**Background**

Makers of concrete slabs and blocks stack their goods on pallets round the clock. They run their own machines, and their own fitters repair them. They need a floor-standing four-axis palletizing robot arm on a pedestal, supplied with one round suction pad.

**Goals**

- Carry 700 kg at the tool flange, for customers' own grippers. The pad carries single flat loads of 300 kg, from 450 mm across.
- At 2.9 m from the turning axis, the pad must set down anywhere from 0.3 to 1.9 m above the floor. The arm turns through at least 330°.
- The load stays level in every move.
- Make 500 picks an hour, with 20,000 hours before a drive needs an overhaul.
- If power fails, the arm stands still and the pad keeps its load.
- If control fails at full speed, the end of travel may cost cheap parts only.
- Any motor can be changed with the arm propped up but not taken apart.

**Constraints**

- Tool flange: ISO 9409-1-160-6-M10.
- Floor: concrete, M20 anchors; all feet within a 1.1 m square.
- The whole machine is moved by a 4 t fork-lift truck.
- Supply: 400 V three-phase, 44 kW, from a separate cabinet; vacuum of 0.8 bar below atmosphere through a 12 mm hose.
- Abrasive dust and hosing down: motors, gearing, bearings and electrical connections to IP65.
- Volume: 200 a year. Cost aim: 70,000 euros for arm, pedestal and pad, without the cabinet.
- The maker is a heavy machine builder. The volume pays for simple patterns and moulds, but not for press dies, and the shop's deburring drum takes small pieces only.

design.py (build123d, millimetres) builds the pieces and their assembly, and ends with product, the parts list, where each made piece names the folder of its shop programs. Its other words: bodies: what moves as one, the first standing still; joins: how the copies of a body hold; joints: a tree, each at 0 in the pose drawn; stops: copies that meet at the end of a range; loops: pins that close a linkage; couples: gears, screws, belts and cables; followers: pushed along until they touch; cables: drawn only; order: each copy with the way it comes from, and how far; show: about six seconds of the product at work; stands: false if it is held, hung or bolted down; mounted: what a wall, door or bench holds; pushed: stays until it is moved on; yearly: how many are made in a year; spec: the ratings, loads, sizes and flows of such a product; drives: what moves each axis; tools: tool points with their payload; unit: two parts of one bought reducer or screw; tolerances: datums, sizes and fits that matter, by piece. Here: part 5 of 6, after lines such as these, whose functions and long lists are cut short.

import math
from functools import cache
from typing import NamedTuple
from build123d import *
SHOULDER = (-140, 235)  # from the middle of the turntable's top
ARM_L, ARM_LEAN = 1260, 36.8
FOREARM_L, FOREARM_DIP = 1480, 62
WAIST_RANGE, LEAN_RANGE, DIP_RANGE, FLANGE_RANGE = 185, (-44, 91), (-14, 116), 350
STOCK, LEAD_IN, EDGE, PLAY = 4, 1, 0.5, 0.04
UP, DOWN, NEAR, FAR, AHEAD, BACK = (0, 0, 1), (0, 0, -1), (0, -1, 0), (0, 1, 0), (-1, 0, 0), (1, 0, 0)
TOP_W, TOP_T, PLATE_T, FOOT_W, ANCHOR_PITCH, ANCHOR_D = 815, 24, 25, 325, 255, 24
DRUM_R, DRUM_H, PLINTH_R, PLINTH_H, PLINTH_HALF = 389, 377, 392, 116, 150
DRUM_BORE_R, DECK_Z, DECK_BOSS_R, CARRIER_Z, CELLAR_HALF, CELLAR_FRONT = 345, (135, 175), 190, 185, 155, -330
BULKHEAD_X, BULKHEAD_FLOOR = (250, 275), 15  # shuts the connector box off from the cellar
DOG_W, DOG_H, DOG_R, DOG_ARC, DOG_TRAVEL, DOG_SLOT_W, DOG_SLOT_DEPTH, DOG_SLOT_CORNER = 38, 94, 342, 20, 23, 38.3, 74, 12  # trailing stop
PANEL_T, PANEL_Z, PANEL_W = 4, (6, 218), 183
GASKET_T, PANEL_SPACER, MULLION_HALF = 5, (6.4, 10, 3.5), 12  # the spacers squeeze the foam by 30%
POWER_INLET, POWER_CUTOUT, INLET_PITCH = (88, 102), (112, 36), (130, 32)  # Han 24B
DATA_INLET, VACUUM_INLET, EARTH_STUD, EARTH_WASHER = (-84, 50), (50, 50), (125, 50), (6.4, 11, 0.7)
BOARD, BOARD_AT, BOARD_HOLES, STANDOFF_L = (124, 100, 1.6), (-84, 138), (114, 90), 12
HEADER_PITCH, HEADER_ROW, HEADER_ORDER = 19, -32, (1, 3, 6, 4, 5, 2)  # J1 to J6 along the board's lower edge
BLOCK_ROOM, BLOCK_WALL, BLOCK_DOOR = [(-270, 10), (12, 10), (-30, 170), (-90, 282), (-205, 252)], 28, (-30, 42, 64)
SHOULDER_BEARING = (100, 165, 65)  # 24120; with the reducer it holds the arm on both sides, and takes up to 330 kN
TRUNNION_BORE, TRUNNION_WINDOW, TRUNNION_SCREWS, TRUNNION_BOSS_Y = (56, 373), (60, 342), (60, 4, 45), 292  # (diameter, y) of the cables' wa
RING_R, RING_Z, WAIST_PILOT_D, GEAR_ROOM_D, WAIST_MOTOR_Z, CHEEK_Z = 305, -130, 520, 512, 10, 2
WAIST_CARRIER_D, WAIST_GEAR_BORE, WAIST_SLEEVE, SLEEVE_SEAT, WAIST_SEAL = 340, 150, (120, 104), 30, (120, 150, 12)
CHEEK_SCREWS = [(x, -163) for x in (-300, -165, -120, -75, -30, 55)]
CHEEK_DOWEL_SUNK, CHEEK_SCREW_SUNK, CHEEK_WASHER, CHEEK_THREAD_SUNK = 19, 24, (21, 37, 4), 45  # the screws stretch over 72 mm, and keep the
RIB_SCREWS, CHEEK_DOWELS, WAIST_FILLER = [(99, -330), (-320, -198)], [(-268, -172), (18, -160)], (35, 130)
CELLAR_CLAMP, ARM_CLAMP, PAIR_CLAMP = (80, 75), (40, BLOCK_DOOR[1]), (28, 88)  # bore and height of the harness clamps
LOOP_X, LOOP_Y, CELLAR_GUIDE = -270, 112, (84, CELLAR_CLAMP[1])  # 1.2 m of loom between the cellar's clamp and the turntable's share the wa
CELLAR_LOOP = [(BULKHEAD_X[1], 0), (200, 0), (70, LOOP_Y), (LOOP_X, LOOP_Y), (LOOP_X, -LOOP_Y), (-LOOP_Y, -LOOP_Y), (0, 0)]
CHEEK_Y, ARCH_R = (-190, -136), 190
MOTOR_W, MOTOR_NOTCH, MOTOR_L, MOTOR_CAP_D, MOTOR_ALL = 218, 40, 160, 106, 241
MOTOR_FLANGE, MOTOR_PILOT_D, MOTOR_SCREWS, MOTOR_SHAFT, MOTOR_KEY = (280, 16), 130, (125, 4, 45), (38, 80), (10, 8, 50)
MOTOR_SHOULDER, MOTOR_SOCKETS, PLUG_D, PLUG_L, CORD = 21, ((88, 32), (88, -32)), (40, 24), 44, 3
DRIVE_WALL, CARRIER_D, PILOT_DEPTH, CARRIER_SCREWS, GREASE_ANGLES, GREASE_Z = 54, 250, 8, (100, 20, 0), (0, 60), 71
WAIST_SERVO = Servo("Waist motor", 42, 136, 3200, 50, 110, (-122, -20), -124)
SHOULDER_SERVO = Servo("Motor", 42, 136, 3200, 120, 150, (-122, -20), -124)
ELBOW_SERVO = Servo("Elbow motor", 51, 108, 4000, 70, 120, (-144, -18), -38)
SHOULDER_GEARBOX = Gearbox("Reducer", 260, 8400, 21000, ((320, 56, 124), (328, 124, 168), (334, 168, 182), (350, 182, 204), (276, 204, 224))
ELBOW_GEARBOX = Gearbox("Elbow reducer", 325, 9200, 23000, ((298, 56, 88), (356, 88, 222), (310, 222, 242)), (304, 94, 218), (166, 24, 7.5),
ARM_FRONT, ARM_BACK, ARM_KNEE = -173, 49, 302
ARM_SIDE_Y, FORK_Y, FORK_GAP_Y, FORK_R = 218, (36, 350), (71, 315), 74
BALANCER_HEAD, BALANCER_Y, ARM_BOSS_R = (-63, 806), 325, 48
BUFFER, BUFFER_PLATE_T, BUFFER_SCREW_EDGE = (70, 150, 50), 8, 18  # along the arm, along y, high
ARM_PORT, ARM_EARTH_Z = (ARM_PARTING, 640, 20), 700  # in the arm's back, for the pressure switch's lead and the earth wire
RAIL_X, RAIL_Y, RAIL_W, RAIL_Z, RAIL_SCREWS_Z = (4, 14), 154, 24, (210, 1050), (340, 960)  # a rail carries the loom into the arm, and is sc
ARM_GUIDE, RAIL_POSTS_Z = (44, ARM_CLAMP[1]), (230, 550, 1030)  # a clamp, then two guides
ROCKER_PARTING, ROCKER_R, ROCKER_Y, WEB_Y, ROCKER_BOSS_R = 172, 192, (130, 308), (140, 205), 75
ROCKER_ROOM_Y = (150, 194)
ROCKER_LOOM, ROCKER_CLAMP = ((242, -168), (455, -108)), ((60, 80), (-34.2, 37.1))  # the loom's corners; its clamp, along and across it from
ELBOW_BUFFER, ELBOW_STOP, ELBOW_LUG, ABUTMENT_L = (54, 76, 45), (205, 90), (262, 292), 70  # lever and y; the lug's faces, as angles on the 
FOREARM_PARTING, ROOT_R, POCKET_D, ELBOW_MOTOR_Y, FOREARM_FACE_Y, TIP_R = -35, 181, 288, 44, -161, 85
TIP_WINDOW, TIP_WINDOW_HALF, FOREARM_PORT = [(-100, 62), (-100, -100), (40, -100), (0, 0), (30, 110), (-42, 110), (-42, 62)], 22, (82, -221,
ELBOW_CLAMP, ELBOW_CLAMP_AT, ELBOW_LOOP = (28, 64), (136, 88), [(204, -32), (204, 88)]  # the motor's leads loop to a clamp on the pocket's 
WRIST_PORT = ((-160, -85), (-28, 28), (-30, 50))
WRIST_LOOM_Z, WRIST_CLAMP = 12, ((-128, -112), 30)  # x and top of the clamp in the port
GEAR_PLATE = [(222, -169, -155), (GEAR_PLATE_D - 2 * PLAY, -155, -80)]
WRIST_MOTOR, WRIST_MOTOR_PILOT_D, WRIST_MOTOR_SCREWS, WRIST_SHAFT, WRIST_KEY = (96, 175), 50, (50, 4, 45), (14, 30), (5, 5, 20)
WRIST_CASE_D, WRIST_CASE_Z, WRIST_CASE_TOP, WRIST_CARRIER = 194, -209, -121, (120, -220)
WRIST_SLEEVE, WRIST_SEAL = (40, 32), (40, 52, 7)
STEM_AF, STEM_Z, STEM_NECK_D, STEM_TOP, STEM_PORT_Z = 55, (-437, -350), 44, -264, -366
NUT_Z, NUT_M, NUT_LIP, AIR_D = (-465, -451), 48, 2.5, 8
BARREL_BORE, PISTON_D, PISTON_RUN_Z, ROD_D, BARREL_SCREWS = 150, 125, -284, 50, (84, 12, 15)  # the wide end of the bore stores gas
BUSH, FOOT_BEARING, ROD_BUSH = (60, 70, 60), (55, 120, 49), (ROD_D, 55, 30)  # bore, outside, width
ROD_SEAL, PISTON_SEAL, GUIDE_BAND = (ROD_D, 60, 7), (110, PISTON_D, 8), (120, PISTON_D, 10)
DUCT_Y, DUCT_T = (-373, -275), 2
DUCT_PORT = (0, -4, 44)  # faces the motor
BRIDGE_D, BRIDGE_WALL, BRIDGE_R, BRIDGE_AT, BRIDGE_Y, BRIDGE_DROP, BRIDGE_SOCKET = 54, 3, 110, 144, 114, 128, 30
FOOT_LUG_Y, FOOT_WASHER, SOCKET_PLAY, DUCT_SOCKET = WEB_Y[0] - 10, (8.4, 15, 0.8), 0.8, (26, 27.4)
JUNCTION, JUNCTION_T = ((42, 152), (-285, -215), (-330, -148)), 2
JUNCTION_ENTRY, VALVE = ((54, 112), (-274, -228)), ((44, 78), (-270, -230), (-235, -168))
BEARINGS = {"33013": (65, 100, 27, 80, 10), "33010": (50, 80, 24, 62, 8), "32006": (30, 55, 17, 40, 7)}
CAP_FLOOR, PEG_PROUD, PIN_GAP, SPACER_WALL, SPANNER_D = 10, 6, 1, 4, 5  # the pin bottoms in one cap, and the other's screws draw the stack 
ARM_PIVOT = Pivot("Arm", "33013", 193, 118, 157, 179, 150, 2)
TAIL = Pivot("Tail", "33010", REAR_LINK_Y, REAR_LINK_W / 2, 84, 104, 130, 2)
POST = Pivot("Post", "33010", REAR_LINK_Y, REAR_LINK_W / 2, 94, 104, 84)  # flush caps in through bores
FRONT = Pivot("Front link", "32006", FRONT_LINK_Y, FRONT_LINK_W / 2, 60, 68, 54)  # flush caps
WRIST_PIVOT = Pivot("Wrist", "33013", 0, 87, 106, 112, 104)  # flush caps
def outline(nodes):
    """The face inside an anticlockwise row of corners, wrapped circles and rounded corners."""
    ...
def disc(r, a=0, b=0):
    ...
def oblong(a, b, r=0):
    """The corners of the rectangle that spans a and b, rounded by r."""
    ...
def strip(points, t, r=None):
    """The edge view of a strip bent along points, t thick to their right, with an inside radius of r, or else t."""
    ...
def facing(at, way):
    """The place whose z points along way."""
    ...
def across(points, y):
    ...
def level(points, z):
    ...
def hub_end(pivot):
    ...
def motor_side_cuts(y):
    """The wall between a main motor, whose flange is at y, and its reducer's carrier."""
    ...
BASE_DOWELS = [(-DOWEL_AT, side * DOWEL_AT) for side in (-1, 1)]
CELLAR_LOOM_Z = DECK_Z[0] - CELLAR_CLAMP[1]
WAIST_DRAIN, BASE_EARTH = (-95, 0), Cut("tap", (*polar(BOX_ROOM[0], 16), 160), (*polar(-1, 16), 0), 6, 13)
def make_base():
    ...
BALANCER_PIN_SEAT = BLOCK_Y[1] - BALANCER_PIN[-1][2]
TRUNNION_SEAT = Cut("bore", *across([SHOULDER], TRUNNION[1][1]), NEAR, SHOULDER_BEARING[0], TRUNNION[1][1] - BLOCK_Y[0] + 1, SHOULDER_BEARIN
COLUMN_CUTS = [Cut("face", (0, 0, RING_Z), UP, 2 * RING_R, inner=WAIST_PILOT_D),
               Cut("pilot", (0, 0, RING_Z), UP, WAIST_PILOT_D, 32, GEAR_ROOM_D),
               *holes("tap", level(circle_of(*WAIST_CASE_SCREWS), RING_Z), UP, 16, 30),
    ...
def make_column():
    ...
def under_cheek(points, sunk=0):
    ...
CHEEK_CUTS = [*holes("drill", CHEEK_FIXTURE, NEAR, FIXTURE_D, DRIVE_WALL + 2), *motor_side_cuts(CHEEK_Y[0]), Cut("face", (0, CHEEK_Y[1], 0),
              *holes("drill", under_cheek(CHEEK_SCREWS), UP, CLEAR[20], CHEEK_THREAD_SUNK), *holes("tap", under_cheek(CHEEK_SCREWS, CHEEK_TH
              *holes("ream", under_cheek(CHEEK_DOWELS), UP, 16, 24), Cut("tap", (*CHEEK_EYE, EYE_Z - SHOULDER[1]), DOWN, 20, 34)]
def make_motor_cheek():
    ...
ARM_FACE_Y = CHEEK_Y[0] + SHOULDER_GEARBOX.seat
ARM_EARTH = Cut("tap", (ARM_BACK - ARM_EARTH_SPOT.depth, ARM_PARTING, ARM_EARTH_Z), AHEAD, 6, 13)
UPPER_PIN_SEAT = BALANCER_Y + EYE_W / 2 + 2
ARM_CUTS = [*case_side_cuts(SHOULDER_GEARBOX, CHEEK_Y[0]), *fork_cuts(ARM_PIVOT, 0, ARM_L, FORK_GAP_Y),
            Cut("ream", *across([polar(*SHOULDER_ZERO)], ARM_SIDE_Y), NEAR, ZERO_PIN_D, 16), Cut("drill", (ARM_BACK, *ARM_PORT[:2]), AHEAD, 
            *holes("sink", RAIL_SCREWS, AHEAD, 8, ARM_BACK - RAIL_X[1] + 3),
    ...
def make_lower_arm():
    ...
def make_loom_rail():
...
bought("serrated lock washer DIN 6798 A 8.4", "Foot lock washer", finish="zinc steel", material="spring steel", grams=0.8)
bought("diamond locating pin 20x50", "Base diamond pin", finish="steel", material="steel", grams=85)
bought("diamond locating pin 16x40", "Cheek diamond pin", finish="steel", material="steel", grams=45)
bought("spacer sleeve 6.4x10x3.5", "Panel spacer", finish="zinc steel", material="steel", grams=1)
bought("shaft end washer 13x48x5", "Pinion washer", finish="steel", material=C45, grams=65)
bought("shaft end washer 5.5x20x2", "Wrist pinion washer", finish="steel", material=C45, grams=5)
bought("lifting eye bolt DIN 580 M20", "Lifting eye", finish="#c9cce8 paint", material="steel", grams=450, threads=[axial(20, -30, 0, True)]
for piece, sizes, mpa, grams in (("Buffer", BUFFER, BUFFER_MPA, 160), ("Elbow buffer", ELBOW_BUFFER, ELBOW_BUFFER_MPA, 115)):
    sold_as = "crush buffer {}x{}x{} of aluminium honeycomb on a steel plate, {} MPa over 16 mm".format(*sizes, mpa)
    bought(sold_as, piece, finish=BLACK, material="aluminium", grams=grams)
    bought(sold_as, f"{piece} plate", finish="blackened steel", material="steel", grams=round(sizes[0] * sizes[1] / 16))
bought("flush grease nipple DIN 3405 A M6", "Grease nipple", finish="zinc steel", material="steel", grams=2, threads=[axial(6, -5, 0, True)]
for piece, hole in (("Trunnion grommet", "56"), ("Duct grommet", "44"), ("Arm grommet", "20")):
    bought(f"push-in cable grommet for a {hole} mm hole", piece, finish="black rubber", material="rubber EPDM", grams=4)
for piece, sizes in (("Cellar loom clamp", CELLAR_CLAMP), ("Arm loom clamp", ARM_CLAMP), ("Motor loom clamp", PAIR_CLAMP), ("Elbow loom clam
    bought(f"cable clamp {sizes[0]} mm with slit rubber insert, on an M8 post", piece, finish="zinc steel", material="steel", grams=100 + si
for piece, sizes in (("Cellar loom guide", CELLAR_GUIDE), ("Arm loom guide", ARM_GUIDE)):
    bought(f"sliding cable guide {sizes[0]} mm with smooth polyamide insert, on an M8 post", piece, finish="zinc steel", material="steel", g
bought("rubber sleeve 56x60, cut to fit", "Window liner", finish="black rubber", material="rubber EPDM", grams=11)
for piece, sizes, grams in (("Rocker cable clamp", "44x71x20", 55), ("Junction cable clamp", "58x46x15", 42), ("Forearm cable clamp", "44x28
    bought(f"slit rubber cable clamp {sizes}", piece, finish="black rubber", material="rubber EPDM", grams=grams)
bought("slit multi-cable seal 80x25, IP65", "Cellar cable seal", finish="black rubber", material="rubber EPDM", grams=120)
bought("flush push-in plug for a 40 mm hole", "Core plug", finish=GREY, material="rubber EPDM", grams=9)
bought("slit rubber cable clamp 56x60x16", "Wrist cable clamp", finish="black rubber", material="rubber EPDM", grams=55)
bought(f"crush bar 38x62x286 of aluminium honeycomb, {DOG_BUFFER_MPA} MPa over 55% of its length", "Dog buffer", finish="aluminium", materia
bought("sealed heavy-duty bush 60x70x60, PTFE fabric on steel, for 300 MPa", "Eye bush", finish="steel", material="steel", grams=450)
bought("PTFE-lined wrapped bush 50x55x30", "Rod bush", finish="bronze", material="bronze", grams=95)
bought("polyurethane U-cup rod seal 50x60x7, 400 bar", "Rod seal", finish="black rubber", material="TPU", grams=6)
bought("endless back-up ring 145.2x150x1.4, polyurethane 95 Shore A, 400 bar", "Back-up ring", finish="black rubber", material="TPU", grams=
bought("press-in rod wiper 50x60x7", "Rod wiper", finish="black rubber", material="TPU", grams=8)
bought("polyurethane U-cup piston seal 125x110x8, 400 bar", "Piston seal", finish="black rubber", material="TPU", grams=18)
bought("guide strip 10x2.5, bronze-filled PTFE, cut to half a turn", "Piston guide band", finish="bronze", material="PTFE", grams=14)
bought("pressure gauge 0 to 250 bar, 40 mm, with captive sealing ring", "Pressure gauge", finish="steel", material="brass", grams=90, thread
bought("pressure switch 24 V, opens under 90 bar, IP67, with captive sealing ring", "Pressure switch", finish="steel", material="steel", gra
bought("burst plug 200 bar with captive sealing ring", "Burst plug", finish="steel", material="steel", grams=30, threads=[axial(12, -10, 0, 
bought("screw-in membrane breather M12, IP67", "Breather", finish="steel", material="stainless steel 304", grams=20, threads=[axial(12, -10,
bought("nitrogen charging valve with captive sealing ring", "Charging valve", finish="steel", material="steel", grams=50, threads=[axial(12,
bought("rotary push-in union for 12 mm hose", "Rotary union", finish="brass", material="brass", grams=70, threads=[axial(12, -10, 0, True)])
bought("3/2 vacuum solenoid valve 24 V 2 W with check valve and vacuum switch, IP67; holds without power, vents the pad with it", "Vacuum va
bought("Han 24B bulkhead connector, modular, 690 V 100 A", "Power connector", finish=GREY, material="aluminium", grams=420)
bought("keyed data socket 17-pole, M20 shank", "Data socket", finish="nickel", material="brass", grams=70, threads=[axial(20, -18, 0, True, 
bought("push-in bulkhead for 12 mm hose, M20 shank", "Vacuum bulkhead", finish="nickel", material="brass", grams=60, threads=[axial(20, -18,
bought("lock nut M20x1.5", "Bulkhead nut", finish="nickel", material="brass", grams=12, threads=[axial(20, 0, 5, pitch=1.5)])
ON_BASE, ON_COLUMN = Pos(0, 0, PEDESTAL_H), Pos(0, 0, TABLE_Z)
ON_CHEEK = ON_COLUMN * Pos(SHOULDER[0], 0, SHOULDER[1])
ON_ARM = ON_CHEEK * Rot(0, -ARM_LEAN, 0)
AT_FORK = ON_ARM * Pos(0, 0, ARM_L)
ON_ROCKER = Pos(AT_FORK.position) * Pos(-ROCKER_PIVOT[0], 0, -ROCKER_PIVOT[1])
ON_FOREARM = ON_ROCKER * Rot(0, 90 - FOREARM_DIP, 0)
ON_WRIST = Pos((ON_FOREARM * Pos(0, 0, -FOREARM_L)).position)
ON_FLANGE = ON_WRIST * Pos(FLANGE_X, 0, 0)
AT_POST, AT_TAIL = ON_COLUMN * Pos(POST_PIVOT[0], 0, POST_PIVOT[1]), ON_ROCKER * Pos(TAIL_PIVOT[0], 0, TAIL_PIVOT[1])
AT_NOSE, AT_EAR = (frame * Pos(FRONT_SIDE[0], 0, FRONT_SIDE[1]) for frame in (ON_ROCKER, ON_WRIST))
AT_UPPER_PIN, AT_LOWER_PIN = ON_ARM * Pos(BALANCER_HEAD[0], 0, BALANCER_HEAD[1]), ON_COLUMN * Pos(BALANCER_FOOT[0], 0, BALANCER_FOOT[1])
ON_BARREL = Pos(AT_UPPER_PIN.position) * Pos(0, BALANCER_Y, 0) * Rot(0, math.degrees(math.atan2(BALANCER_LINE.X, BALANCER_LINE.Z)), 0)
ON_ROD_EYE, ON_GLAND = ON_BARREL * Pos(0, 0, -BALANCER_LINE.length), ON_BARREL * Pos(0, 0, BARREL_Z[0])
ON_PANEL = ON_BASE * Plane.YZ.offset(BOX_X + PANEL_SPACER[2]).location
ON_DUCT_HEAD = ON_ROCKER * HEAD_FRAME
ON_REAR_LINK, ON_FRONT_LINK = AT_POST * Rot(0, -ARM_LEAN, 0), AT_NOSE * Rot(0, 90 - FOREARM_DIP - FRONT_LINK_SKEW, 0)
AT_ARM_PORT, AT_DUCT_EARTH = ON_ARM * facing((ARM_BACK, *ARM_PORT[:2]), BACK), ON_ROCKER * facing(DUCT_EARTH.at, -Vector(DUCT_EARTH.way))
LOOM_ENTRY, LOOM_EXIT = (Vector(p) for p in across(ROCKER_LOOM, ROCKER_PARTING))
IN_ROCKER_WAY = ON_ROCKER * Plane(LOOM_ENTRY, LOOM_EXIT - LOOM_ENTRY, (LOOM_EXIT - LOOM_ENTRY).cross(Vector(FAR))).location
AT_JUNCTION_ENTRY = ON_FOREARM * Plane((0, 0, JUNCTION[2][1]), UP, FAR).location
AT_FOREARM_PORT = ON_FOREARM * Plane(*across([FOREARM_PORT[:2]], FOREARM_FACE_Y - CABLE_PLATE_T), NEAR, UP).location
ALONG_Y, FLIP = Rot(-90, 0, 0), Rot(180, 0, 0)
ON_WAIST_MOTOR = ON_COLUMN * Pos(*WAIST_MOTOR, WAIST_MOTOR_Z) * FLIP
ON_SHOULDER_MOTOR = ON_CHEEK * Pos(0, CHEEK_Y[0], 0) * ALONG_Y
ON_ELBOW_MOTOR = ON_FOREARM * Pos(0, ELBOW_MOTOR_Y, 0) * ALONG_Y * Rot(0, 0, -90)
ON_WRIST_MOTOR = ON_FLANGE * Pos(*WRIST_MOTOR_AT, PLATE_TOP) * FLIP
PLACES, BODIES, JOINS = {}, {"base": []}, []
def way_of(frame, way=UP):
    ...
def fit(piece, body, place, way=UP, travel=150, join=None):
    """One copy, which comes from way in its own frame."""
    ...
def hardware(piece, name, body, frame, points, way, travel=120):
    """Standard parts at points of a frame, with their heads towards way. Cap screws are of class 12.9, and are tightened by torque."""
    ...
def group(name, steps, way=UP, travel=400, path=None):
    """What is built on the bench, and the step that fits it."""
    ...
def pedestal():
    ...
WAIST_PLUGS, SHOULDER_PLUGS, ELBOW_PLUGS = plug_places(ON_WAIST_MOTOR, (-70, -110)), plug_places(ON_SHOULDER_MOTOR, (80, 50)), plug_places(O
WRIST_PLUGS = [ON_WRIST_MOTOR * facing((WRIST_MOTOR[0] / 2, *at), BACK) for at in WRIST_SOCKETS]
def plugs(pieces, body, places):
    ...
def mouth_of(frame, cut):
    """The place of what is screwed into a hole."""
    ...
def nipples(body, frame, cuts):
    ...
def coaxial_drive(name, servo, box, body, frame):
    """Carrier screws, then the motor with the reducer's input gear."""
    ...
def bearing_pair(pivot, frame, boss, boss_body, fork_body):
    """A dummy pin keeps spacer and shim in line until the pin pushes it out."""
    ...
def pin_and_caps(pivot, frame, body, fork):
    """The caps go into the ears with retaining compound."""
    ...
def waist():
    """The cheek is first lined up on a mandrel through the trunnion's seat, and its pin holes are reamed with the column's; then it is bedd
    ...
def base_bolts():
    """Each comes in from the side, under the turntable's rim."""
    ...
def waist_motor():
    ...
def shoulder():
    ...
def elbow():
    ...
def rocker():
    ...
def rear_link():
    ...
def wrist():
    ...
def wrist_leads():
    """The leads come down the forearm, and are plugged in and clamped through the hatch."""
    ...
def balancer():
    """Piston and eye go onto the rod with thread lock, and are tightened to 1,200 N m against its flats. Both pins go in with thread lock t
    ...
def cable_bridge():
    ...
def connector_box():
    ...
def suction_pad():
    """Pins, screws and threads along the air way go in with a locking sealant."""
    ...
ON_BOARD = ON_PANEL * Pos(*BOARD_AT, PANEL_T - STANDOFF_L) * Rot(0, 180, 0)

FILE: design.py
ORDER = [*pedestal(),
         hardware("Base dowel", "ISO2338 20x50", "base", ON_BASE, level(BASE_DOWELS[:1], -TOP_T), UP),
         fit("Base diamond pin", "base", ON_BASE * Pos(*BASE_DOWELS[1], -TOP_T) * Rot(0, 0, 90), join=("Top plate-1", "press")), *group("waist", waist()),
         *base_bolts(), *waist_motor(),
         *shoulder(),
         *coaxial_drive("shoulder", SHOULDER_SERVO, SHOULDER_GEARBOX, "column", ON_SHOULDER_MOTOR), *plugs(("Angled power plug", "Angled resolver plug"), "column", SHOULDER_PLUGS),
         *group("rocker", rocker()), *pin_and_caps(ARM_PIVOT, AT_FORK, "lower arm", "Lower arm-1"),
         *group("rear link", rear_link(), way_of(ON_ARM, BACK)),
         *pin_and_caps(POST, AT_POST, "column", "Column-1"), *pin_and_caps(TAIL, AT_TAIL, "rocker", "Rocker-1"),
         *elbow(), *group("wrist", wrist(), AHEAD), *pin_and_caps(WRIST_PIVOT, ON_WRIST, "wrist", "Wrist housing-1"),
         *group("front link", [fit("Front link", "front link", ON_FRONT_LINK), *nipples("front link", ON_FRONT_LINK, FRONT_LINK_GREASE), *bearing_pair(FRONT, AT_NOSE, "Front link-1", "front link", "rocker"),
                               *bearing_pair(FRONT, AT_EAR, "Front link-1", "front link", "wrist")], way_of(ON_FOREARM, AHEAD)),
         *pin_and_caps(FRONT, AT_NOSE, "rocker", "Rocker-1"), *pin_and_caps(FRONT, AT_EAR, "wrist", "Wrist housing-1"),
         *group("balancer", balancer(), way_of(ON_ARM, BACK), 200),
         fit("Balancer head pin", "lower arm", AT_UPPER_PIN * Pos(0, UPPER_PIN_SEAT, 0) * ALONG_Y), fit("Balancer pin", "column", AT_LOWER_PIN * Pos(0, BALANCER_PIN_SEAT, 0) * ALONG_Y),
         *cable_bridge(), *wrist_leads(), *connector_box(), *suction_pad()]
JOINS.append(["Base dowel-1", "Top plate-1", "press"])


# ======== Cables. A way is a row of (body, corner, bend radius); a lane is a cable's place in its loom
# The looms are drawn in on a cord, and get their plugs afterwards. Between their clamps they run in corrugated conduit against chafing, which is not drawn

POWER_D, WRIST_POWER_D, RESOLVER_D, SWITCH_D, HOSE_D, BEND_R = 16, 11, 8, 5, 12, 60
EARTH_D, EARTH = 6, "#7aa02c plastic"  # 10 mm2, on ring lugs against bare metal
INLET_EARTH = (POWER_INLET[0] + 52, POWER_INLET[1])


def on(body, frame, *corners, r=BEND_R):
    return [(body, (frame * Pos(p)).position, r) for p in corners]


def run(way, lane=(0, 0), side=FAR):
    """The start, the end and both tangent points of each bend, for one lane of a loom."""
    legs = [(b[1] - a[1]).normalized() for a, b in zip(way, way[1:])]
    side, points = legs[0].cross(Vector(side)).cross(legs[0]).normalized(), []
    for (body, corner, r), u, v in zip(way, legs[:1] + legs, legs + legs[-1:]):
        turn = u.get_angle(v)
        lead = r * math.tan(math.radians(turn / 2))
        points.append((body, corner - u * lead + side * lane[0] + u.cross(side) * lane[1], u))
        if turn > 0.1:
            side = side.rotate(Axis((0, 0, 0), u.cross(v)), turn)
            points.append((body, corner + v * lead + side * lane[0] + v.cross(side) * lane[1], v))
    return points


def back(points):
    return [(body, p, -way) for body, p, way in points[::-1]]


def leaving(body, place, way=UP):
    """A cable's end, and the way in which it leaves its terminal."""
    return [(body, place.position, way_of(place, way))]


def cable(d, points, finish="black rubber"):
    return {"d": d, "finish": finish, "through": [[body, list(p), list(way)] for body, p, way in points]}


def header_at(number):
    return HEADER_PITCH * (HEADER_ORDER.index(number) - 2.5), HEADER_ROW


def from_board(number):
    return leaving("base", ON_BOARD * Pos(*header_at(number), BOARD[2]))


def from_inlet(module):
    return leaving("base", ON_PANEL * Pos(POWER_INLET[0] + 26 * (module - 1.5), POWER_INLET[1], PANEL_T - 24), DOWN)


def from_bulkhead(at):
    return leaving("base", ON_PANEL * Pos(*at, PANEL_T - 18), DOWN)


def to_plug(body, place, angled=False):
    return back(leaving(body, place * Pos(PLUG_L - 14, 0, PLUG_L - 14), BACK) if angled else leaving(body, place * Pos(0, 0, PLUG_L)))


def cellar(x, y, z):
    """From the connector box through the bulkhead and the clamp, and in a free loop round the cellar into the waist sleeve."""
    corners = [corner[:2] for corner in strip(CELLAR_LOOP, (x - y) / math.sqrt(2))[:len(CELLAR_LOOP) - 1]]
    return on("base", ON_BASE, *level(corners, z), r=5 * POWER_D - 2) + on("base", ON_BASE, (x, y, z), r=DECK_Z[0] - z)


WAIST_WAY = cellar(22, 21, 36) + on("column", ON_COLUMN, (22, 21, PAIR_CLAMP[1]), (140, 62, PAIR_CLAMP[1]), (200, 50, 192), (240, 46, 200), r=56)
SHOULDER_WAY = cellar(16, -16, 58) + on("column", ON_COLUMN, (16, -16, PAIR_CLAMP[1]), (15, -230, PAIR_CLAMP[1]), (2, -275, 92))
# The shoulder twists the 0.8 m between the clamps of turntable and rail, and the elbow the length of the duct and of the loop behind it
# Two bows between the rail's guides, and the waves in the forearm, pay out what the looms need to wrap the drums of rocker and wrist pivot
BY_RAIL, IN_BOW = (RAIL_X[0] - ARM_CLAMP[1], RAIL_Y), (-112, 86)
ARM_WAY = [*cellar(-22, 0, 72), *on("column", ON_COLUMN, (-22, 0, BLOCK_DOOR[1]), (BLOCK_DOOR[0], TRUNNION_WINDOW[1], BLOCK_DOOR[1]), (SHOULDER[0], TRUNNION_WINDOW[1] + 9, SHOULDER[1])),
           *on("lower arm", ON_ARM, (0, 104, 0), (-20, 104, 108), (*BY_RAIL, 190), (*BY_RAIL, 280), (*IN_BOW, 355), (*IN_BOW, 430), (*BY_RAIL, 505), (*BY_RAIL, 595),
               (*IN_BOW, 670), (*IN_BOW, 905), (*BY_RAIL, 980), (*BY_RAIL, 1070), (-12, ROCKER_PARTING, 1135)),
           *on("rocker", ON_ROCKER, LOOM_ENTRY, LOOM_EXIT, (518, 114, -30), r=58),
           *on("rocker", ON_DUCT_HEAD, (BRIDGE_AT, BRIDGE_Y, -182), r=58), *on("rocker", ON_DUCT_HEAD, (BRIDGE_AT, BRIDGE_Y, 0), r=BRIDGE_R),
           *on("rocker", ON_DUCT_HEAD, (BRIDGE_AT, sum(DUCT_Y) / 2, 0)),
           *on("rocker", ON_ROCKER, *across([(345, 168), (275, 166), (216, 106), (199, 18), (132, -36)], sum(DUCT_Y) / 2), *(across([DUCT_PORT[:2]], y)[0] for y in (-350, DUCT_Y[1])))]
FOREARM_WAY = [*on("forearm", ON_FOREARM, *(across([FOREARM_PORT[:2]], y)[0] for y in (-180, -80)), (-62, -80, -400), (42, -80, -580), (-38, -80, -760), (38, -56, -940), (-36, -8, -1110), (34, 0, -1270), (-24, 0, -1392)),
               *on("wrist", ON_WRIST, (-78, 0, WRIST_LOOM_Z), (WRIST_CLAMP[0][1], 0, WRIST_LOOM_Z))]
LANES = {"elbow power": (0, 9.5), "elbow resolver": (12.5, 7), "hose": (-11.5, 0.5), "wrist power": (0, -4.5), "wrist resolver": (11, -3), "switch": (-9.5, -9.5),
         "bridge earth": (7, -11), "arm earth": (-2.5, -13.8), "charge switch": (-11.5, 10)}


def arm_loom(lane, bends=None):
    """A lane from the base to the duct's port, or through so many bends."""
    return back(run(ARM_WAY[::-1], LANES[lane], BACK))[:bends and 1 + 2 * bends]


def forearm_loom(y):
    return back(run(FOREARM_WAY[::-1], (y, 0)))


def branch(points, ahead, corners, r):
    """Leads a cable so far straight on from its last point, and then round corners of its own."""
    body, start, way = points[-1]
    return points + run([(body, start, r), (corners[0][0], start + way * ahead, r), *((body, corner, r) for body, corner, _ in corners)], side=(1, 1, 1))[1:]


def over_elbow(lane, ahead, corners, r):
    """Out of the duct along the elbow axis; the loom twists in its last bend before the port."""
    loom = arm_loom(lane)
    return loom[:-2] + branch(loom[-1:], ahead, corners, r)[1:]


def elbow_lead(lane, plug, aside):
    """Across the motor's end, in a loop to the clamp on the pocket's rim, and from there into its plug."""
    y = FOREARM_FACE_Y - ELBOW_CLAMP[1] + aside
    corners = on("forearm", ON_FOREARM, *across(ELBOW_LOOP, y)) + on("forearm", plug, (0, 0, ELBOW_MOTOR_Y - MOTOR_L - y), (0, 0, PLUG_L))
    return over_elbow(lane, y - DUCT_Y[1], corners, y - DUCT_Y[1] - 1)


def junction_lead(lane, x, y):
    """Down into the junction box."""
    return over_elbow(lane, 44, on("forearm", ON_FOREARM, (x, y, -70), (x, y, JUNCTION[2][1] - 20)), 3 * HOSE_D + 1)


def out_of_arm(lane, side, corners):
    """Leaves the loom for the port in the lower arm's back."""
    y, z = ARM_PORT[0] + side * EARTH_D / 2, ARM_PORT[1]
    return branch(arm_loom(lane, 16), 45, on("lower arm", ON_ARM, (-12, y, z), (ARM_BACK + 45, y, z)) + corners, 3 * EARTH_D + 1)


def from_earth_stud(side):
    return leaving("base", ON_PANEL * Pos(EARTH_STUD[0], EARTH_STUD[1] + side * EARTH_D, -9), DOWN)


CABLES = [
    cable(POWER_D, from_inlet(3) + run(WAIST_WAY, (5, 0)) + to_plug("column", WAIST_PLUGS[0], True)),
    cable(RESOLVER_D, from_board(1) + run(WAIST_WAY, (-8, 0))[:-1] + to_plug("column", WAIST_PLUGS[1], True)),
    cable(POWER_D, from_inlet(0) + run(SHOULDER_WAY, (0, -5)) + to_plug("column", SHOULDER_PLUGS[0], True)),
    cable(RESOLVER_D, from_board(2) + run(SHOULDER_WAY, (0, 8)) + to_plug("column", SHOULDER_PLUGS[1], True)),
    cable(POWER_D, from_inlet(2) + elbow_lead("elbow power", ELBOW_PLUGS[0], 5)),
    cable(RESOLVER_D, from_board(3) + elbow_lead("elbow resolver", ELBOW_PLUGS[1], -8)),
    cable(WRIST_POWER_D, from_inlet(1) + junction_lead("wrist power", 92, -238) + forearm_loom(-12.5) + to_plug("wrist", WRIST_PLUGS[0])),
    cable(RESOLVER_D, from_board(4) + junction_lead("wrist resolver", 103, -240) + forearm_loom(11) + to_plug("wrist", WRIST_PLUGS[1])),
    cable(SWITCH_D, from_board(5) + junction_lead("switch", 62, -240)),
    cable(SWITCH_D, from_board(5) + out_of_arm("charge switch", 1, on("balancer", mouth_of(ON_BARREL, SWITCH_TAP), (0, 0, 150), (0, 0, 28)))),
    cable(EARTH_D, from_earth_stud(1) + out_of_arm("arm earth", -1, on("lower arm", mouth_of(ON_ARM, ARM_EARTH), (0, 0, 45), (0, 0, 4))), EARTH),
    cable(EARTH_D, from_earth_stud(-1) + branch(arm_loom("bridge earth")[:-3], 80, on("rocker", AT_DUCT_EARTH, (0, 0, -DUCT_T - 4)), 3 * EARTH_D + 1), EARTH),
    cable(RESOLVER_D, run(on("base", ON_PANEL * Pos(DATA_INLET), (0, 0, PANEL_T - 18), (0, 0, -56), r=26) + on("base", ON_BOARD * Pos(header_at(6)), (0, 0, 47), (0, 0, BOARD[2]), r=26))),
    cable(EARTH_D, run(on("base", ON_PANEL, (*INLET_EARTH, PANEL_T - 24), (*INLET_EARTH, -42), (*EARTH_STUD, -42), (*EARTH_STUD, PANEL_T - 16), r=20)), EARTH),
    cable(EARTH_D, run(on("base", ON_PANEL, (EARTH_STUD[0] + 6, EARTH_STUD[1], -9), (155, EARTH_STUD[1], -9), (155, 64, -80), (155, BASE_EARTH.at[2], -104), r=20)
                       + on("base", ON_BASE * facing(BASE_EARTH.at, BASE_EARTH.way), (0, 0, -EARTH_D)), side=UP), EARTH),
    cable(HOSE_D, from_bulkhead(VACUUM_INLET) + junction_lead("hose", 71, -240), "#3050a0 plastic"),
    cable(HOSE_D, leaving("forearm", ON_FOREARM * Pos(71, VALVE[1][1], FOREARM_PORT[1]), FAR) + forearm_loom(0)
          + run(on("wrist", ON_FLANGE, (70, 0, WRIST_LOOM_Z), (3, 0, WRIST_LOOM_Z), (3, 0, PLATE_TOP), r=40)) + back(leaving("flange", ON_FLANGE * Pos(0, 0, STEM_TOP + 36))), "#3050a0 plastic"),
]

def placed(piece, shape=None):
    """All copies of a piece; a standard part needs no shape."""
    shape = shape or standard(PIECES[piece]["bought"])
    return [place * shape for place in PLACES[piece]]


if __name__ == "__main__":
    assembly = Compound(children=[
        PLACES["Top plate"][0] * make_top_plate(),  # Top plate-1
        *placed("Leg", make_leg()),  # Leg
        *placed("Foot plate", make_foot_plate()),  # Foot plate
        *placed("Gusset", make_gusset()),  # Gusset
        *placed("Apron", make_apron()),  # Apron
        *placed("Base dowel"),  # Base dowel
        PLACES["Base diamond pin"][0] * diamond_pin(20, 50, TOP_T),  # Base diamond pin-1
        PLACES["Base"][0] * make_base(),  # Base-1
        PLACES["Waist sleeve"][0] * make_waist_sleeve(),  # Waist sleeve-1
        PLACES["Cellar cable seal"][0] * transit(disc(CELLAR_CLAMP[0] / 2, 0, CELLAR_LOOM_Z), BULKHEAD_X, ON_BASE),  # Cellar cable seal-1
        PLACES["Cellar loom clamp"][0] * harness_clamp(*CELLAR_CLAMP),  # Cellar loom clamp-1
        PLACES["Cellar loom guide"][0] * harness_clamp(*CELLAR_GUIDE),  # Cellar loom guide-1
        *placed("Dog buffer", make_dog_buffer()),  # Dog buffer
        PLACES["Stop dog"][0] * make_stop_dog(),  # Stop dog-1
        PLACES["Waist reducer case"][0] * make_waist_reducer_case(),  # Waist reducer case-1
        PLACES["Waist reducer carrier"][0] * make_waist_reducer_carrier(),  # Waist reducer carrier-1
        PLACES["Waist reducer input"][0] * make_waist_reducer_input(),  # Waist reducer input-1
        *placed("Waist main bearing", ring(*WAIST_BEARING)),  # Waist main bearing
        PLACES["Waist reducer seal"][0] * lip_seal(*WAIST_REDUCER_SEAL),  # Waist reducer seal-1
        *placed("O-ring 515x3"),  # O-ring 515x3
        *placed("O-ring 119.5x3"),  # O-ring 119.5x3
        *placed("Grease plug"),  # Grease plug
        PLACES["Waist gear"][0] * make_waist_gear(),  # Waist gear-1
        *placed("Waist gear screw, thread lock"),  # Waist gear screw, thread lock
        PLACES["Column"][0] * make_column(),  # Column-1
        *placed("Buffer", buffer_block(BUFFER)),  # Buffer
        *placed("Buffer plate", buffer_plate(BUFFER)),  # Buffer plate
        *placed("Buffer screw"),  # Buffer screw
        PLACES["Waist sleeve seal"][0] * lip_seal(*WAIST_SEAL),  # Waist sleeve seal-1
        *placed("Cheek dowel"),  # Cheek dowel
        PLACES["Cheek diamond pin"][0] * diamond_pin(16, 40, CHEEK_DOWEL_SUNK),  # Cheek diamond pin-1
        PLACES["Motor cheek"][0] * make_motor_cheek(),  # Motor cheek-1
        *placed("Cheek washer", ring(*CHEEK_WASHER)),  # Cheek washer
        *placed("Dowel plug, thread lock"),  # Dowel plug, thread lock
        *placed("Cheek screw"),  # Cheek screw
        *placed("Rib screw"),  # Rib screw
        *placed("Waist case screw"),  # Waist case screw
        *placed("Arm loom clamp", harness_clamp(*ARM_CLAMP)),  # Arm loom clamp
        *placed("Motor loom clamp", harness_clamp(*PAIR_CLAMP)),  # Motor loom clamp
        *placed("Lifting eye", make_lifting_eye()),  # Lifting eye
        *placed("Waist carrier screw"),  # Waist carrier screw
        *placed("Base bolt"),  # Base bolt
        PLACES["Waist motor stator"][0] * motor_stator(WAIST_SERVO),  # Waist motor stator-1
        PLACES["Waist motor rotor"][0] * motor_rotor(WAIST_SERVO),  # Waist motor rotor-1
        PLACES["Waist motor brake"][0] * motor_brake(WAIST_SERVO),  # Waist motor brake-1
        PLACES["Waist motor resolver"][0] * ring(*RESOLVER),  # Waist motor resolver-1
        PLACES["Motor stator"][0] * motor_stator(SHOULDER_SERVO),  # Motor stator-1
        PLACES["Motor rotor"][0] * motor_rotor(SHOULDER_SERVO),  # Motor rotor-1
        PLACES["Motor brake"][0] * motor_brake(SHOULDER_SERVO),  # Motor brake-1
        PLACES["Motor resolver"][0] * ring(*RESOLVER),  # Motor resolver-1
        *placed("Motor key", key(MOTOR_SHAFT, MOTOR_KEY)),  # Motor key
        *placed("O-ring 125x3"),  # O-ring 125x3
        PLACES["Waist pinion"][0] * make_waist_pinion(),  # Waist pinion-1
        PLACES["Pinion washer"][0] * ring(13, 48, 5),  # Pinion washer-1
        *placed("Pinion screw, thread lock"),  # Pinion screw, thread lock
        *placed("Motor screw"),  # Motor screw
        *placed("Angled power plug", plug(PLUG_D[0], True)),  # Angled power plug
        *placed("Angled resolver plug", plug(PLUG_D[1], True)),  # Angled resolver plug
        PLACES["Lower arm"][0] * make_lower_arm(),  # Lower arm-1
        PLACES["Arm grommet"][0] * grommet(disc(ARM_PORT[2] / 2), 10),  # Arm grommet-1
        *placed("Arm earth screw"),  # Arm earth screw
        PLACES["Reducer case"][0] * reducer_case(SHOULDER_GEARBOX),  # Reducer case-1
        PLACES["Reducer carrier"][0] * reducer_carrier(SHOULDER_GEARBOX),  # Reducer carrier-1
        PLACES["Reducer seal"][0] * lip_seal(*REDUCER_SEAL),  # Reducer seal-1
        PLACES["Reducer cycloid discs"][0] * cycloid_discs(SHOULDER_GEARBOX),  # Reducer cycloid discs-1
        PLACES["Reducer hold flange"][0] * hold_flange(SHOULDER_GEARBOX),  # Reducer hold flange-1
        *placed("Reducer main bearing", main_bearing(SHOULDER_GEARBOX)),  # Reducer main bearing
        PLACES["Reducer input gear"][0] * make_reducer_input_gear(),  # Reducer input gear-1
        *placed("O-ring 271x3"),  # O-ring 271x3
        *placed("O-ring 145x3"),  # O-ring 145x3
        *placed("Case screw"),  # Case screw
        PLACES["Shoulder bearing outer ring"][0] * roller_ring(SHOULDER_BEARING, inner=False),  # Shoulder bearing outer ring-1
        PLACES["Shoulder bearing inner ring"][0] * roller_ring(SHOULDER_BEARING, inner=True),  # Shoulder bearing inner ring-1
        PLACES["Trunnion"][0] * make_trunnion(),  # Trunnion-1
        PLACES["Window liner"][0] * make_window_liner(),  # Window liner-1
        PLACES["Trunnion grommet"][0] * grommet(disc(TRUNNION_BORE[0] / 2), 10),  # Trunnion grommet-1
        PLACES["Loom rail"][0] * make_loom_rail(),  # Loom rail-1
        *placed("Arm loom guide", harness_clamp(*ARM_GUIDE)),  # Arm loom guide
        *placed("Rail screw, thread lock"),  # Rail screw, thread lock
        *placed("Trunnion screw, thread lock"),  # Trunnion screw, thread lock
        *placed("Carrier screw"),  # Carrier screw
        *placed("Input gear screw, thread lock"),  # Input gear screw, thread lock
        PLACES["Rocker"][0] * make_rocker(),  # Rocker-1
        *placed("Bearing 33013 cup", bearing_ring("33013", cone=False)),  # Bearing 33013 cup
        *placed("Bearing 33013 cone", bearing_ring("33013", cone=True)),  # Bearing 33013 cone
        *placed("Bearing 33013 seal", pivot_seal("33013")),  # Bearing 33013 seal
        *placed("Grease nipple", make_grease_nipple()),  # Grease nipple
        PLACES["Elbow reducer case"][0] * reducer_case(ELBOW_GEARBOX),  # Elbow reducer case-1
        PLACES["Elbow reducer carrier"][0] * reducer_carrier(ELBOW_GEARBOX),  # Elbow reducer carrier-1
        PLACES["Elbow reducer seal"][0] * lip_seal(*REDUCER_SEAL),  # Elbow reducer seal-1
        PLACES["Elbow reducer cycloid discs"][0] * cycloid_discs(ELBOW_GEARBOX),  # Elbow reducer cycloid discs-1
        PLACES["Elbow reducer hold flange"][0] * hold_flange(ELBOW_GEARBOX),  # Elbow reducer hold flange-1
        *placed("Elbow reducer main bearing", main_bearing(ELBOW_GEARBOX)),  # Elbow reducer main bearing
        PLACES["Elbow reducer input gear"][0] * make_reducer_input_gear(),  # Elbow reducer input gear-1
        *placed("O-ring 305x3"),  # O-ring 305x3
        PLACES["Arm pin"][0] * make_arm_pin(),  # Arm pin-1
        *placed("Bearing 33013 shim", pivot_shim("33013")),  # Bearing 33013 shim
        *placed("Arm cap", make_arm_cap()),  # Arm cap
        PLACES["Arm spacer"][0] * make_arm_spacer(),  # Arm spacer-1
        *placed("Arm cap cover", make_arm_cap_cover()),  # Arm cap cover
        *placed("Cap peg 6"),  # Cap peg 6
        *placed("Cap screw M8, thread lock"),  # Cap screw M8, thread lock
        PLACES["Rear link"][0] * make_rear_link(),  # Rear link-1
        *placed("Core plug", make_core_plug()),  # Core plug
        *placed("Bearing 33010 cup", bearing_ring("33010", cone=False)),  # Bearing 33010 cup
        *placed("Bearing 33010 cone", bearing_ring("33010", cone=True)),  # Bearing 33010 cone
        *placed("Bearing 33010 seal", pivot_seal("33010")),  # Bearing 33010 seal
        *placed("Rear link pin", make_rear_link_pin()),  # Rear link pin
        *placed("Bearing 33010 shim", pivot_shim("33010")),  # Bearing 33010 shim
        *placed("Post cap", make_post_cap()),  # Post cap
        *placed("Tail cap", make_tail_cap()),  # Tail cap
        *placed("Rear link spacer", make_rear_link_spacer()),  # Rear link spacer
        *placed("Tail cap cover", make_tail_cap_cover()),  # Tail cap cover
        *placed("Cap peg 5"),  # Cap peg 5
        *placed("Cap screw M6, thread lock"),  # Cap screw M6, thread lock
        PLACES["Forearm"][0] * make_forearm(),  # Forearm-1
        *placed("Elbow buffer", buffer_block(ELBOW_BUFFER)),  # Elbow buffer
        *placed("Elbow buffer plate", buffer_plate(ELBOW_BUFFER)),  # Elbow buffer plate
        PLACES["Elbow motor stator"][0] * motor_stator(ELBOW_SERVO),  # Elbow motor stator-1
        PLACES["Elbow motor rotor"][0] * motor_rotor(ELBOW_SERVO),  # Elbow motor rotor-1
        PLACES["Elbow motor brake"][0] * motor_brake(ELBOW_SERVO),  # Elbow motor brake-1
        PLACES["Elbow motor resolver"][0] * ring(*RESOLVER),  # Elbow motor resolver-1
        PLACES["Power plug"][0] * plug(PLUG_D[0]),  # Power plug-1
        *placed("Resolver plug", plug(PLUG_D[1])),  # Resolver plug
        PLACES["Wrist motor stator"][0] * make_wrist_motor_stator(),  # Wrist motor stator-1
        PLACES["Wrist motor rotor"][0] * make_wrist_motor_rotor(),  # Wrist motor rotor-1
        PLACES["Wrist motor brake"][0] * ring(20, 70, 24),  # Wrist motor brake-1
        PLACES["Wrist motor resolver"][0] * ring(19, 52, 20),  # Wrist motor resolver-1
        *placed("O-ring 45x3"),  # O-ring 45x3
        PLACES["Wrist motor key"][0] * key(WRIST_SHAFT, WRIST_KEY),  # Wrist motor key-1
        PLACES["Wrist pinion"][0] * make_wrist_pinion(),  # Wrist pinion-1
        PLACES["Wrist pinion washer"][0] * ring(5.5, 20, 2),  # Wrist pinion washer-1
        *placed("Wrist pinion screw, thread lock"),  # Wrist pinion screw, thread lock
        PLACES["Gear plate"][0] * make_gear_plate(),  # Gear plate-1
        PLACES["Wrist sleeve seal"][0] * lip_seal(*WRIST_SEAL),  # Wrist sleeve seal-1
        *placed("Wrist motor screw"),  # Wrist motor screw
        PLACES["Wrist power plug"][0] * plug(PLUG_D[1]),  # Wrist power plug-1
        PLACES["Wrist reducer case"][0] * make_wrist_reducer_case(),  # Wrist reducer case-1
        PLACES["Wrist reducer carrier"][0] * make_wrist_reducer_carrier(),  # Wrist reducer carrier-1
        PLACES["Wrist reducer input"][0] * make_wrist_reducer_input(),  # Wrist reducer input-1
        *placed("Wrist main bearing", ring(*WRIST_BEARING)),  # Wrist main bearing
        PLACES["Wrist reducer seal"][0] * lip_seal(*WRIST_REDUCER_SEAL),  # Wrist reducer seal-1
        PLACES["Wrist gear"][0] * make_wrist_gear(),  # Wrist gear-1
        *placed("Wrist gear screw, thread lock"),  # Wrist gear screw, thread lock
        *placed("O-ring 39.5x3"),  # O-ring 39.5x3
        PLACES["Tool flange"][0] * make_tool_flange(),  # Tool flange-1
        PLACES["Wrist sleeve"][0] * make_wrist_sleeve(),  # Wrist sleeve-1
        PLACES["Wrist housing"][0] * make_wrist_housing(),  # Wrist housing-1
        PLACES["Wrist cable clamp"][0] * transit(oblong(WRIST_PORT[1], (WRIST_PORT[2][0], WRIST_CLAMP[1]), 12), WRIST_CLAMP[0], ON_WRIST),  # Wrist cable clamp-1
        PLACES["Wrist cover"][0] * make_wrist_cover(),  # Wrist cover-1
        *placed("Wrist cover screw"),  # Wrist cover screw
        *placed("Gear plate screw"),  # Gear plate screw
        *placed("Wrist case screw"),  # Wrist case screw
        *placed("Flange screw"),  # Flange screw
        PLACES["Wrist pin"][0] * make_wrist_pin(),  # Wrist pin-1
        *placed("Wrist cap", make_wrist_cap()),  # Wrist cap
        PLACES["Wrist spacer"][0] * make_wrist_spacer(),  # Wrist spacer-1
        PLACES["Front link"][0] * make_front_link(),  # Front link-1
        *placed("Bearing 32006 cup", bearing_ring("32006", cone=False)),  # Bearing 32006 cup
        *placed("Bearing 32006 cone", bearing_ring("32006", cone=True)),  # Bearing 32006 cone
        *placed("Bearing 32006 seal", pivot_seal("32006")),  # Bearing 32006 seal
        *placed("Front link pin", make_front_link_pin()),  # Front link pin
        *placed("Bearing 32006 shim", pivot_shim("32006")),  # Bearing 32006 shim
        *placed("Front link cap", make_front_link_cap()),  # Front link cap
        *placed("Front link spacer", make_front_link_spacer()),  # Front link spacer
        *placed("Cap peg 3"),  # Cap peg 3
        *placed("Cap screw M5, thread lock"),  # Cap screw M5, thread lock
        PLACES["Balancer rod"][0] * make_balancer_rod(),  # Balancer rod-1
        PLACES["Balancer piston"][0] * make_balancer_piston(),  # Balancer piston-1
        *placed("Piston seal", u_cup(*PISTON_SEAL)),  # Piston seal
        *placed("Piston guide band", make_guide_band()),  # Piston guide band
        PLACES["Balancer gland"][0] * make_balancer_gland(),  # Balancer gland-1
        PLACES["Back-up ring"][0] * ring(*BACK_UP_RING),  # Back-up ring-1
        PLACES["Rod bush"][0] * ring(*ROD_BUSH),  # Rod bush-1
        *placed("Rod seal", u_cup(*ROD_SEAL)),  # Rod seal
        PLACES["Rod wiper"][0] * lip_seal(ROD_D - PLAY, *ROD_SEAL[1:]),  # Rod wiper-1
        PLACES["Balancer barrel"][0] * make_balancer_barrel(),  # Balancer barrel-1
        *placed("Gland screw"),  # Gland screw
        PLACES["Pressure gauge"][0] * fitting(12, 40, 26),  # Pressure gauge-1
        PLACES["Charging valve"][0] * fitting(12, 14, 28),  # Charging valve-1
        PLACES["Burst plug"][0] * fitting(12, 14, 14),  # Burst plug-1
        PLACES["Pressure switch"][0] * fitting(12, 20, 28),  # Pressure switch-1
        PLACES["Breather"][0] * fitting(12, 16, 12),  # Breather-1
        PLACES["Balancer head"][0] * make_balancer_head(),  # Balancer head-1
        *placed("Head screw"),  # Head screw
        PLACES["Rod eye"][0] * make_rod_eye(),  # Rod eye-1
        PLACES["Eye bush"][0] * ring(*BUSH),  # Eye bush-1
        PLACES["Foot bearing outer ring"][0] * roller_ring(FOOT_BEARING, inner=False),  # Foot bearing outer ring-1
        PLACES["Foot bearing inner ring"][0] * roller_ring(FOOT_BEARING, inner=True),  # Foot bearing inner ring-1
        PLACES["Balancer head pin"][0] * make_balancer_head_pin(),  # Balancer head pin-1
        PLACES["Balancer pin"][0] * make_balancer_pin(),  # Balancer pin-1
        PLACES["Duct inner side"][0] * make_duct_inner_side(),  # Duct inner side-1
        PLACES["Duct roof"][0] * make_duct_roof(),  # Duct roof-1
        PLACES["Duct floor"][0] * make_duct_floor(),  # Duct floor-1
        PLACES["Duct outer side"][0] * make_duct_outer_side(),  # Duct outer side-1
        PLACES["Duct head"][0] * make_duct_head(),  # Duct head-1
        PLACES["Bridge tube"][0] * make_bridge_tube(),  # Bridge tube-1
        PLACES["Bridge foot"][0] * make_bridge_foot(),  # Bridge foot-1
        PLACES["Junction box"][0] * make_junction_box(),  # Junction box-1
        PLACES["Vacuum valve"][0] * make_vacuum_valve(),  # Vacuum valve-1
        PLACES["Junction cable clamp"][0] * transit(outline(oblong(*JUNCTION_ENTRY, 10)), (-12, 0), AT_JUNCTION_ENTRY, 3),  # Junction cable clamp-1
        PLACES["Rocker cable clamp"][0] * transit(oblong([y - ROCKER_PARTING for y in ROCKER_ROOM_Y], ROCKER_CLAMP[1]), ROCKER_CLAMP[0], IN_ROCKER_WAY),  # Rocker cable clamp-1
        PLACES["Elbow loom clamp"][0] * harness_clamp(*ELBOW_CLAMP),  # Elbow loom clamp-1
        *placed("Foot screw, thread lock"),  # Foot screw, thread lock
        *placed("Foot lock washer", ring(*FOOT_WASHER)),  # Foot lock washer
        PLACES["Duct grommet"][0] * grommet(disc(DUCT_PORT[2] / 2), DUCT_T),  # Duct grommet-1
        PLACES["Cable plate"][0] * make_cable_plate(),  # Cable plate-1
        PLACES["Forearm cable clamp"][0] * transit(disc(FOREARM_PORT[2] / 2), (-25, 0), AT_FOREARM_PORT, 3),  # Forearm cable clamp-1
        *placed("Cable plate screw, thread lock"),  # Cable plate screw, thread lock
        *placed("Cover screw"),  # Cover screw
        PLACES["Power panel"][0] * make_power_panel(),  # Power panel-1
        PLACES["Power connector"][0] * make_power_connector(),  # Power connector-1
        *placed("Connector screw"),  # Connector screw
        *placed("Earth screw"),  # Earth screw
        *placed("Earth lock washer", ring(*EARTH_WASHER)),  # Earth lock washer
        *placed("Earth nut", hex_nut(6, 10, 5.2)),  # Earth nut
        PLACES["Vacuum bulkhead"][0] * bulkhead(18, 12),  # Vacuum bulkhead-1
        *placed("Bulkhead nut", hex_nut(20, 26, 5)),  # Bulkhead nut
        PLACES["Data panel"][0] * make_data_panel(),  # Data panel-1
        *placed("Standoff"),  # Standoff
        PLACES["Data socket"][0] * bulkhead(24, 19),  # Data socket-1
        PLACES["Resolver board"][0] * make_resolver_board(),  # Resolver board-1
        *placed("Board screw"),  # Board screw
        *placed("Base earth screw"),  # Base earth screw
        PLACES["Panel gasket"][0] * make_panel_gasket(),  # Panel gasket-1
        *placed("Panel spacer", ring(*PANEL_SPACER)),  # Panel spacer
        PLACES["Hood"][0] * make_hood(),  # Hood-1
        *placed("Hood screw"),  # Hood screw
        PLACES["Tool adapter"][0] * make_tool_adapter(),  # Tool adapter-1
        PLACES["Rotary union"][0] * fitting(12, 20, 36, AIR_D),  # Rotary union-1
        *placed("Tool pin"),  # Tool pin
        *placed("Tool screw, thread lock"),  # Tool screw, thread lock
        PLACES["Pad stem"][0] * make_pad_stem(),  # Pad stem-1
        *placed("Stem pin", make_stem_pin()),  # Stem pin
        *placed("O-ring 35.5x3"),  # O-ring 35.5x3
        *placed("Port plug"),  # Port plug
        PLACES["Pad stud"][0] * make_pad_stud(),  # Pad stud-1
        *placed("Stud screw, thread lock"),  # Stud screw, thread lock
        PLACES["Stem nut"][0] * make_stem_nut(),  # Stem nut-1
        PLACES["Pad hub"][0] * make_pad_hub(),  # Pad hub-1

        PLACES["Pad disc"][0] * make_pad_disc(),  # Pad disc-1
        PLACES["Suction cup"][0] * make_suction_cup(),  # Suction cup-1
        PLACES["Clamp ring"][0] * make_clamp_ring(),  # Clamp ring-1
        *placed("Lip screw"),  # Lip screw
    ])


def hinge(name, on, moves, frame, axis, y=0, **more):
    return {"name": name, "type": "hinge", "on": on, "moves": moves, "at": list((frame * Pos(0, y, 0)).position), "axis": list(axis), **more}


def drive(joint, stator, rotor, rated, peak, speed):
    return {"joint": joint, "by": [stator, rotor], "rated": rated, "peak": peak, "speed": speed, "brake": True}


def seats(cuts, datums=(), located=None):
    """Pilots are H8 and bored seats H7, on their sizes as drawn; one may be located from the datums."""
    features = [{"at": list(Vector(c.at) + Vector(c.way) * min(c.depth / 2, PILOT_DEPTH)), "d": c.d, "size": "H8" if c.kind == "pilot" else "H7", **({"position": IN_LINE} if c == located else {})}
                for c in cuts if c.kind in ("pilot", "bore")]
    return {"general": "ISO 2768-mK", "features": features, **({"datums": [list(p) for p in datums]} if datums else {})}


def rounds(rows, size):
    return {"general": "ISO 2768-mK", "features": [{"at": [d / 2, 0, (z0 + z1) / 2], "size": size} for d, z0, z1 in rows]}


IN_LINE = 0.065  # each of the shoulder's two seats, which lie this far apart at worst; the C4 bearing's clearance takes 0.07 each way
TOLERANCES = {"Column": seats(COLUMN_CUTS, [(-230, CHEEK_SCREWS[0][1], CHEEK_Z), *level(CHEEK_DOWELS, -PILOT_DEPTH)], TRUNNION_SEAT),
              "Motor cheek": seats(CHEEK_CUTS, [*under_cheek([(-230, CHEEK_SCREWS[0][1])]), *under_cheek(CHEEK_DOWELS, PILOT_DEPTH)], motor_side_cuts(CHEEK_Y[0])[2]),
              "Lower arm": seats(ARM_CUTS, [(SHOULDER_GEARBOX.screws[0], ARM_FACE_Y, 0), (SHOULDER_GEARBOX.case[-1][0] / 2, ARM_FACE_Y + PILOT_DEPTH, 0),
                                            (BEARINGS[ARM_PIVOT.bearing][3] / 2, FORK_Y[0] + PILOT_DEPTH, ARM_L)]),
              "Rocker": seats(ROCKER_CUTS), "Forearm": seats(FOREARM_CUTS), "Wrist housing": seats(WRIST_CUTS),
              "Rear link": seats(REAR_LINK_CUTS), "Front link": seats(FRONT_LINK_CUTS), "Gear plate": rounds(GEAR_PLATE[1:], "h8"), "Balancer head": seats(BALANCER_HEAD_CUTS[-1:]),
              **{f"{name} pin": rounds(pin_rows(joint)[::2], "h6") for joint, name in PIN_NAMES.items()},
              **{f"{joint.name} cap": rounds([(BEARINGS[joint.bearing][0], hub_end(joint), joint.face - CAP_FLOOR)], "H7") for joint in PIN_NAMES},
              "together": [["Column", "Motor cheek"], ["Tool adapter", "Pad stem"], ["Pad stem", "Pad stud"]]}


def under_wrist(z):
    return list((ON_FLANGE * Pos(0, 0, z)).position)


product = {
    "name": "Four-axis palletizing robot arm on a pedestal",
    "yearly": 200,
    "pieces": PIECES,
    "bodies": BODIES,
    "joins": JOINS,  # glue is retaining compound on metal, and adhesive under rubber, honeycomb and cover discs
    "joints": [  # the controller also keeps the forearm off the lower arm, which it would meet at a dip of 53 at a lean of -40, of 85 upright, and of 99 at a lean of 20
        hinge("waist", "base", "column", ON_COLUMN, UP, range=[-WAIST_RANGE, WAIST_RANGE]),
        hinge("shoulder", "column", "lower arm", ON_CHEEK, NEAR, ARM_FACE_Y, range=[lean - ARM_LEAN for lean in LEAN_RANGE]),
        hinge("rocker pivot", "lower arm", "rocker", AT_FORK, FAR, ARM_PIVOT.y),
        hinge("elbow", "rocker", "forearm", ON_ROCKER, FAR, ROCKER_Y[0], range=[FOREARM_DIP - dip for dip in DIP_RANGE[::-1]]),
        hinge("wrist pivot", "forearm", "wrist", ON_WRIST, FAR),
        hinge("flange", "wrist", "flange", ON_FLANGE * Pos(0, 0, WRIST_CASE_Z), UP, range=[-FLANGE_RANGE, FLANGE_RANGE]),
        hinge("rear link foot", "column", "rear link", AT_POST, FAR, POST.y),
        hinge("front link top", "rocker", "front link", AT_NOSE, FAR, FRONT.y),
        hinge("balancer pivot", "lower arm", "balancer", ON_BARREL, FAR),
        {"name": "balancer stroke", "type": "slide", "on": "balancer", "moves": "balancer rod", "at": list(ON_GLAND.position), "axis": list(way_of(ON_BARREL, DOWN)), "range": [-6, 96]},
        hinge("stop dog", "base", "stop dog", ON_BASE * Pos(0, 0, DRUM_H), UP, range=[-DOG_TRAVEL, DOG_TRAVEL], lifts_off=True),
        hinge("waist input", "column", "waist input", ON_COLUMN, UP),
        hinge("waist rotor", "column", "waist rotor", ON_WAIST_MOTOR, UP),
        hinge("shoulder rotor", "column", "shoulder rotor", ON_SHOULDER_MOTOR, NEAR),
        hinge("elbow rotor", "forearm", "elbow rotor", ON_ELBOW_MOTOR, FAR),
        hinge("flange input", "wrist", "flange input", ON_FLANGE, UP),
        hinge("flange rotor", "wrist", "flange rotor", ON_WRIST_MOTOR, UP),
    ],
    "loops": [{"between": bodies, "at": list((frame * Pos(0, y, 0)).position), "axis": list(FAR)} for bodies, frame, y in (
        (["rear link", "rocker"], AT_TAIL, TAIL.y), (["front link", "wrist"], AT_EAR, FRONT.y), (["balancer rod", "column"], AT_LOWER_PIN, BALANCER_Y))],
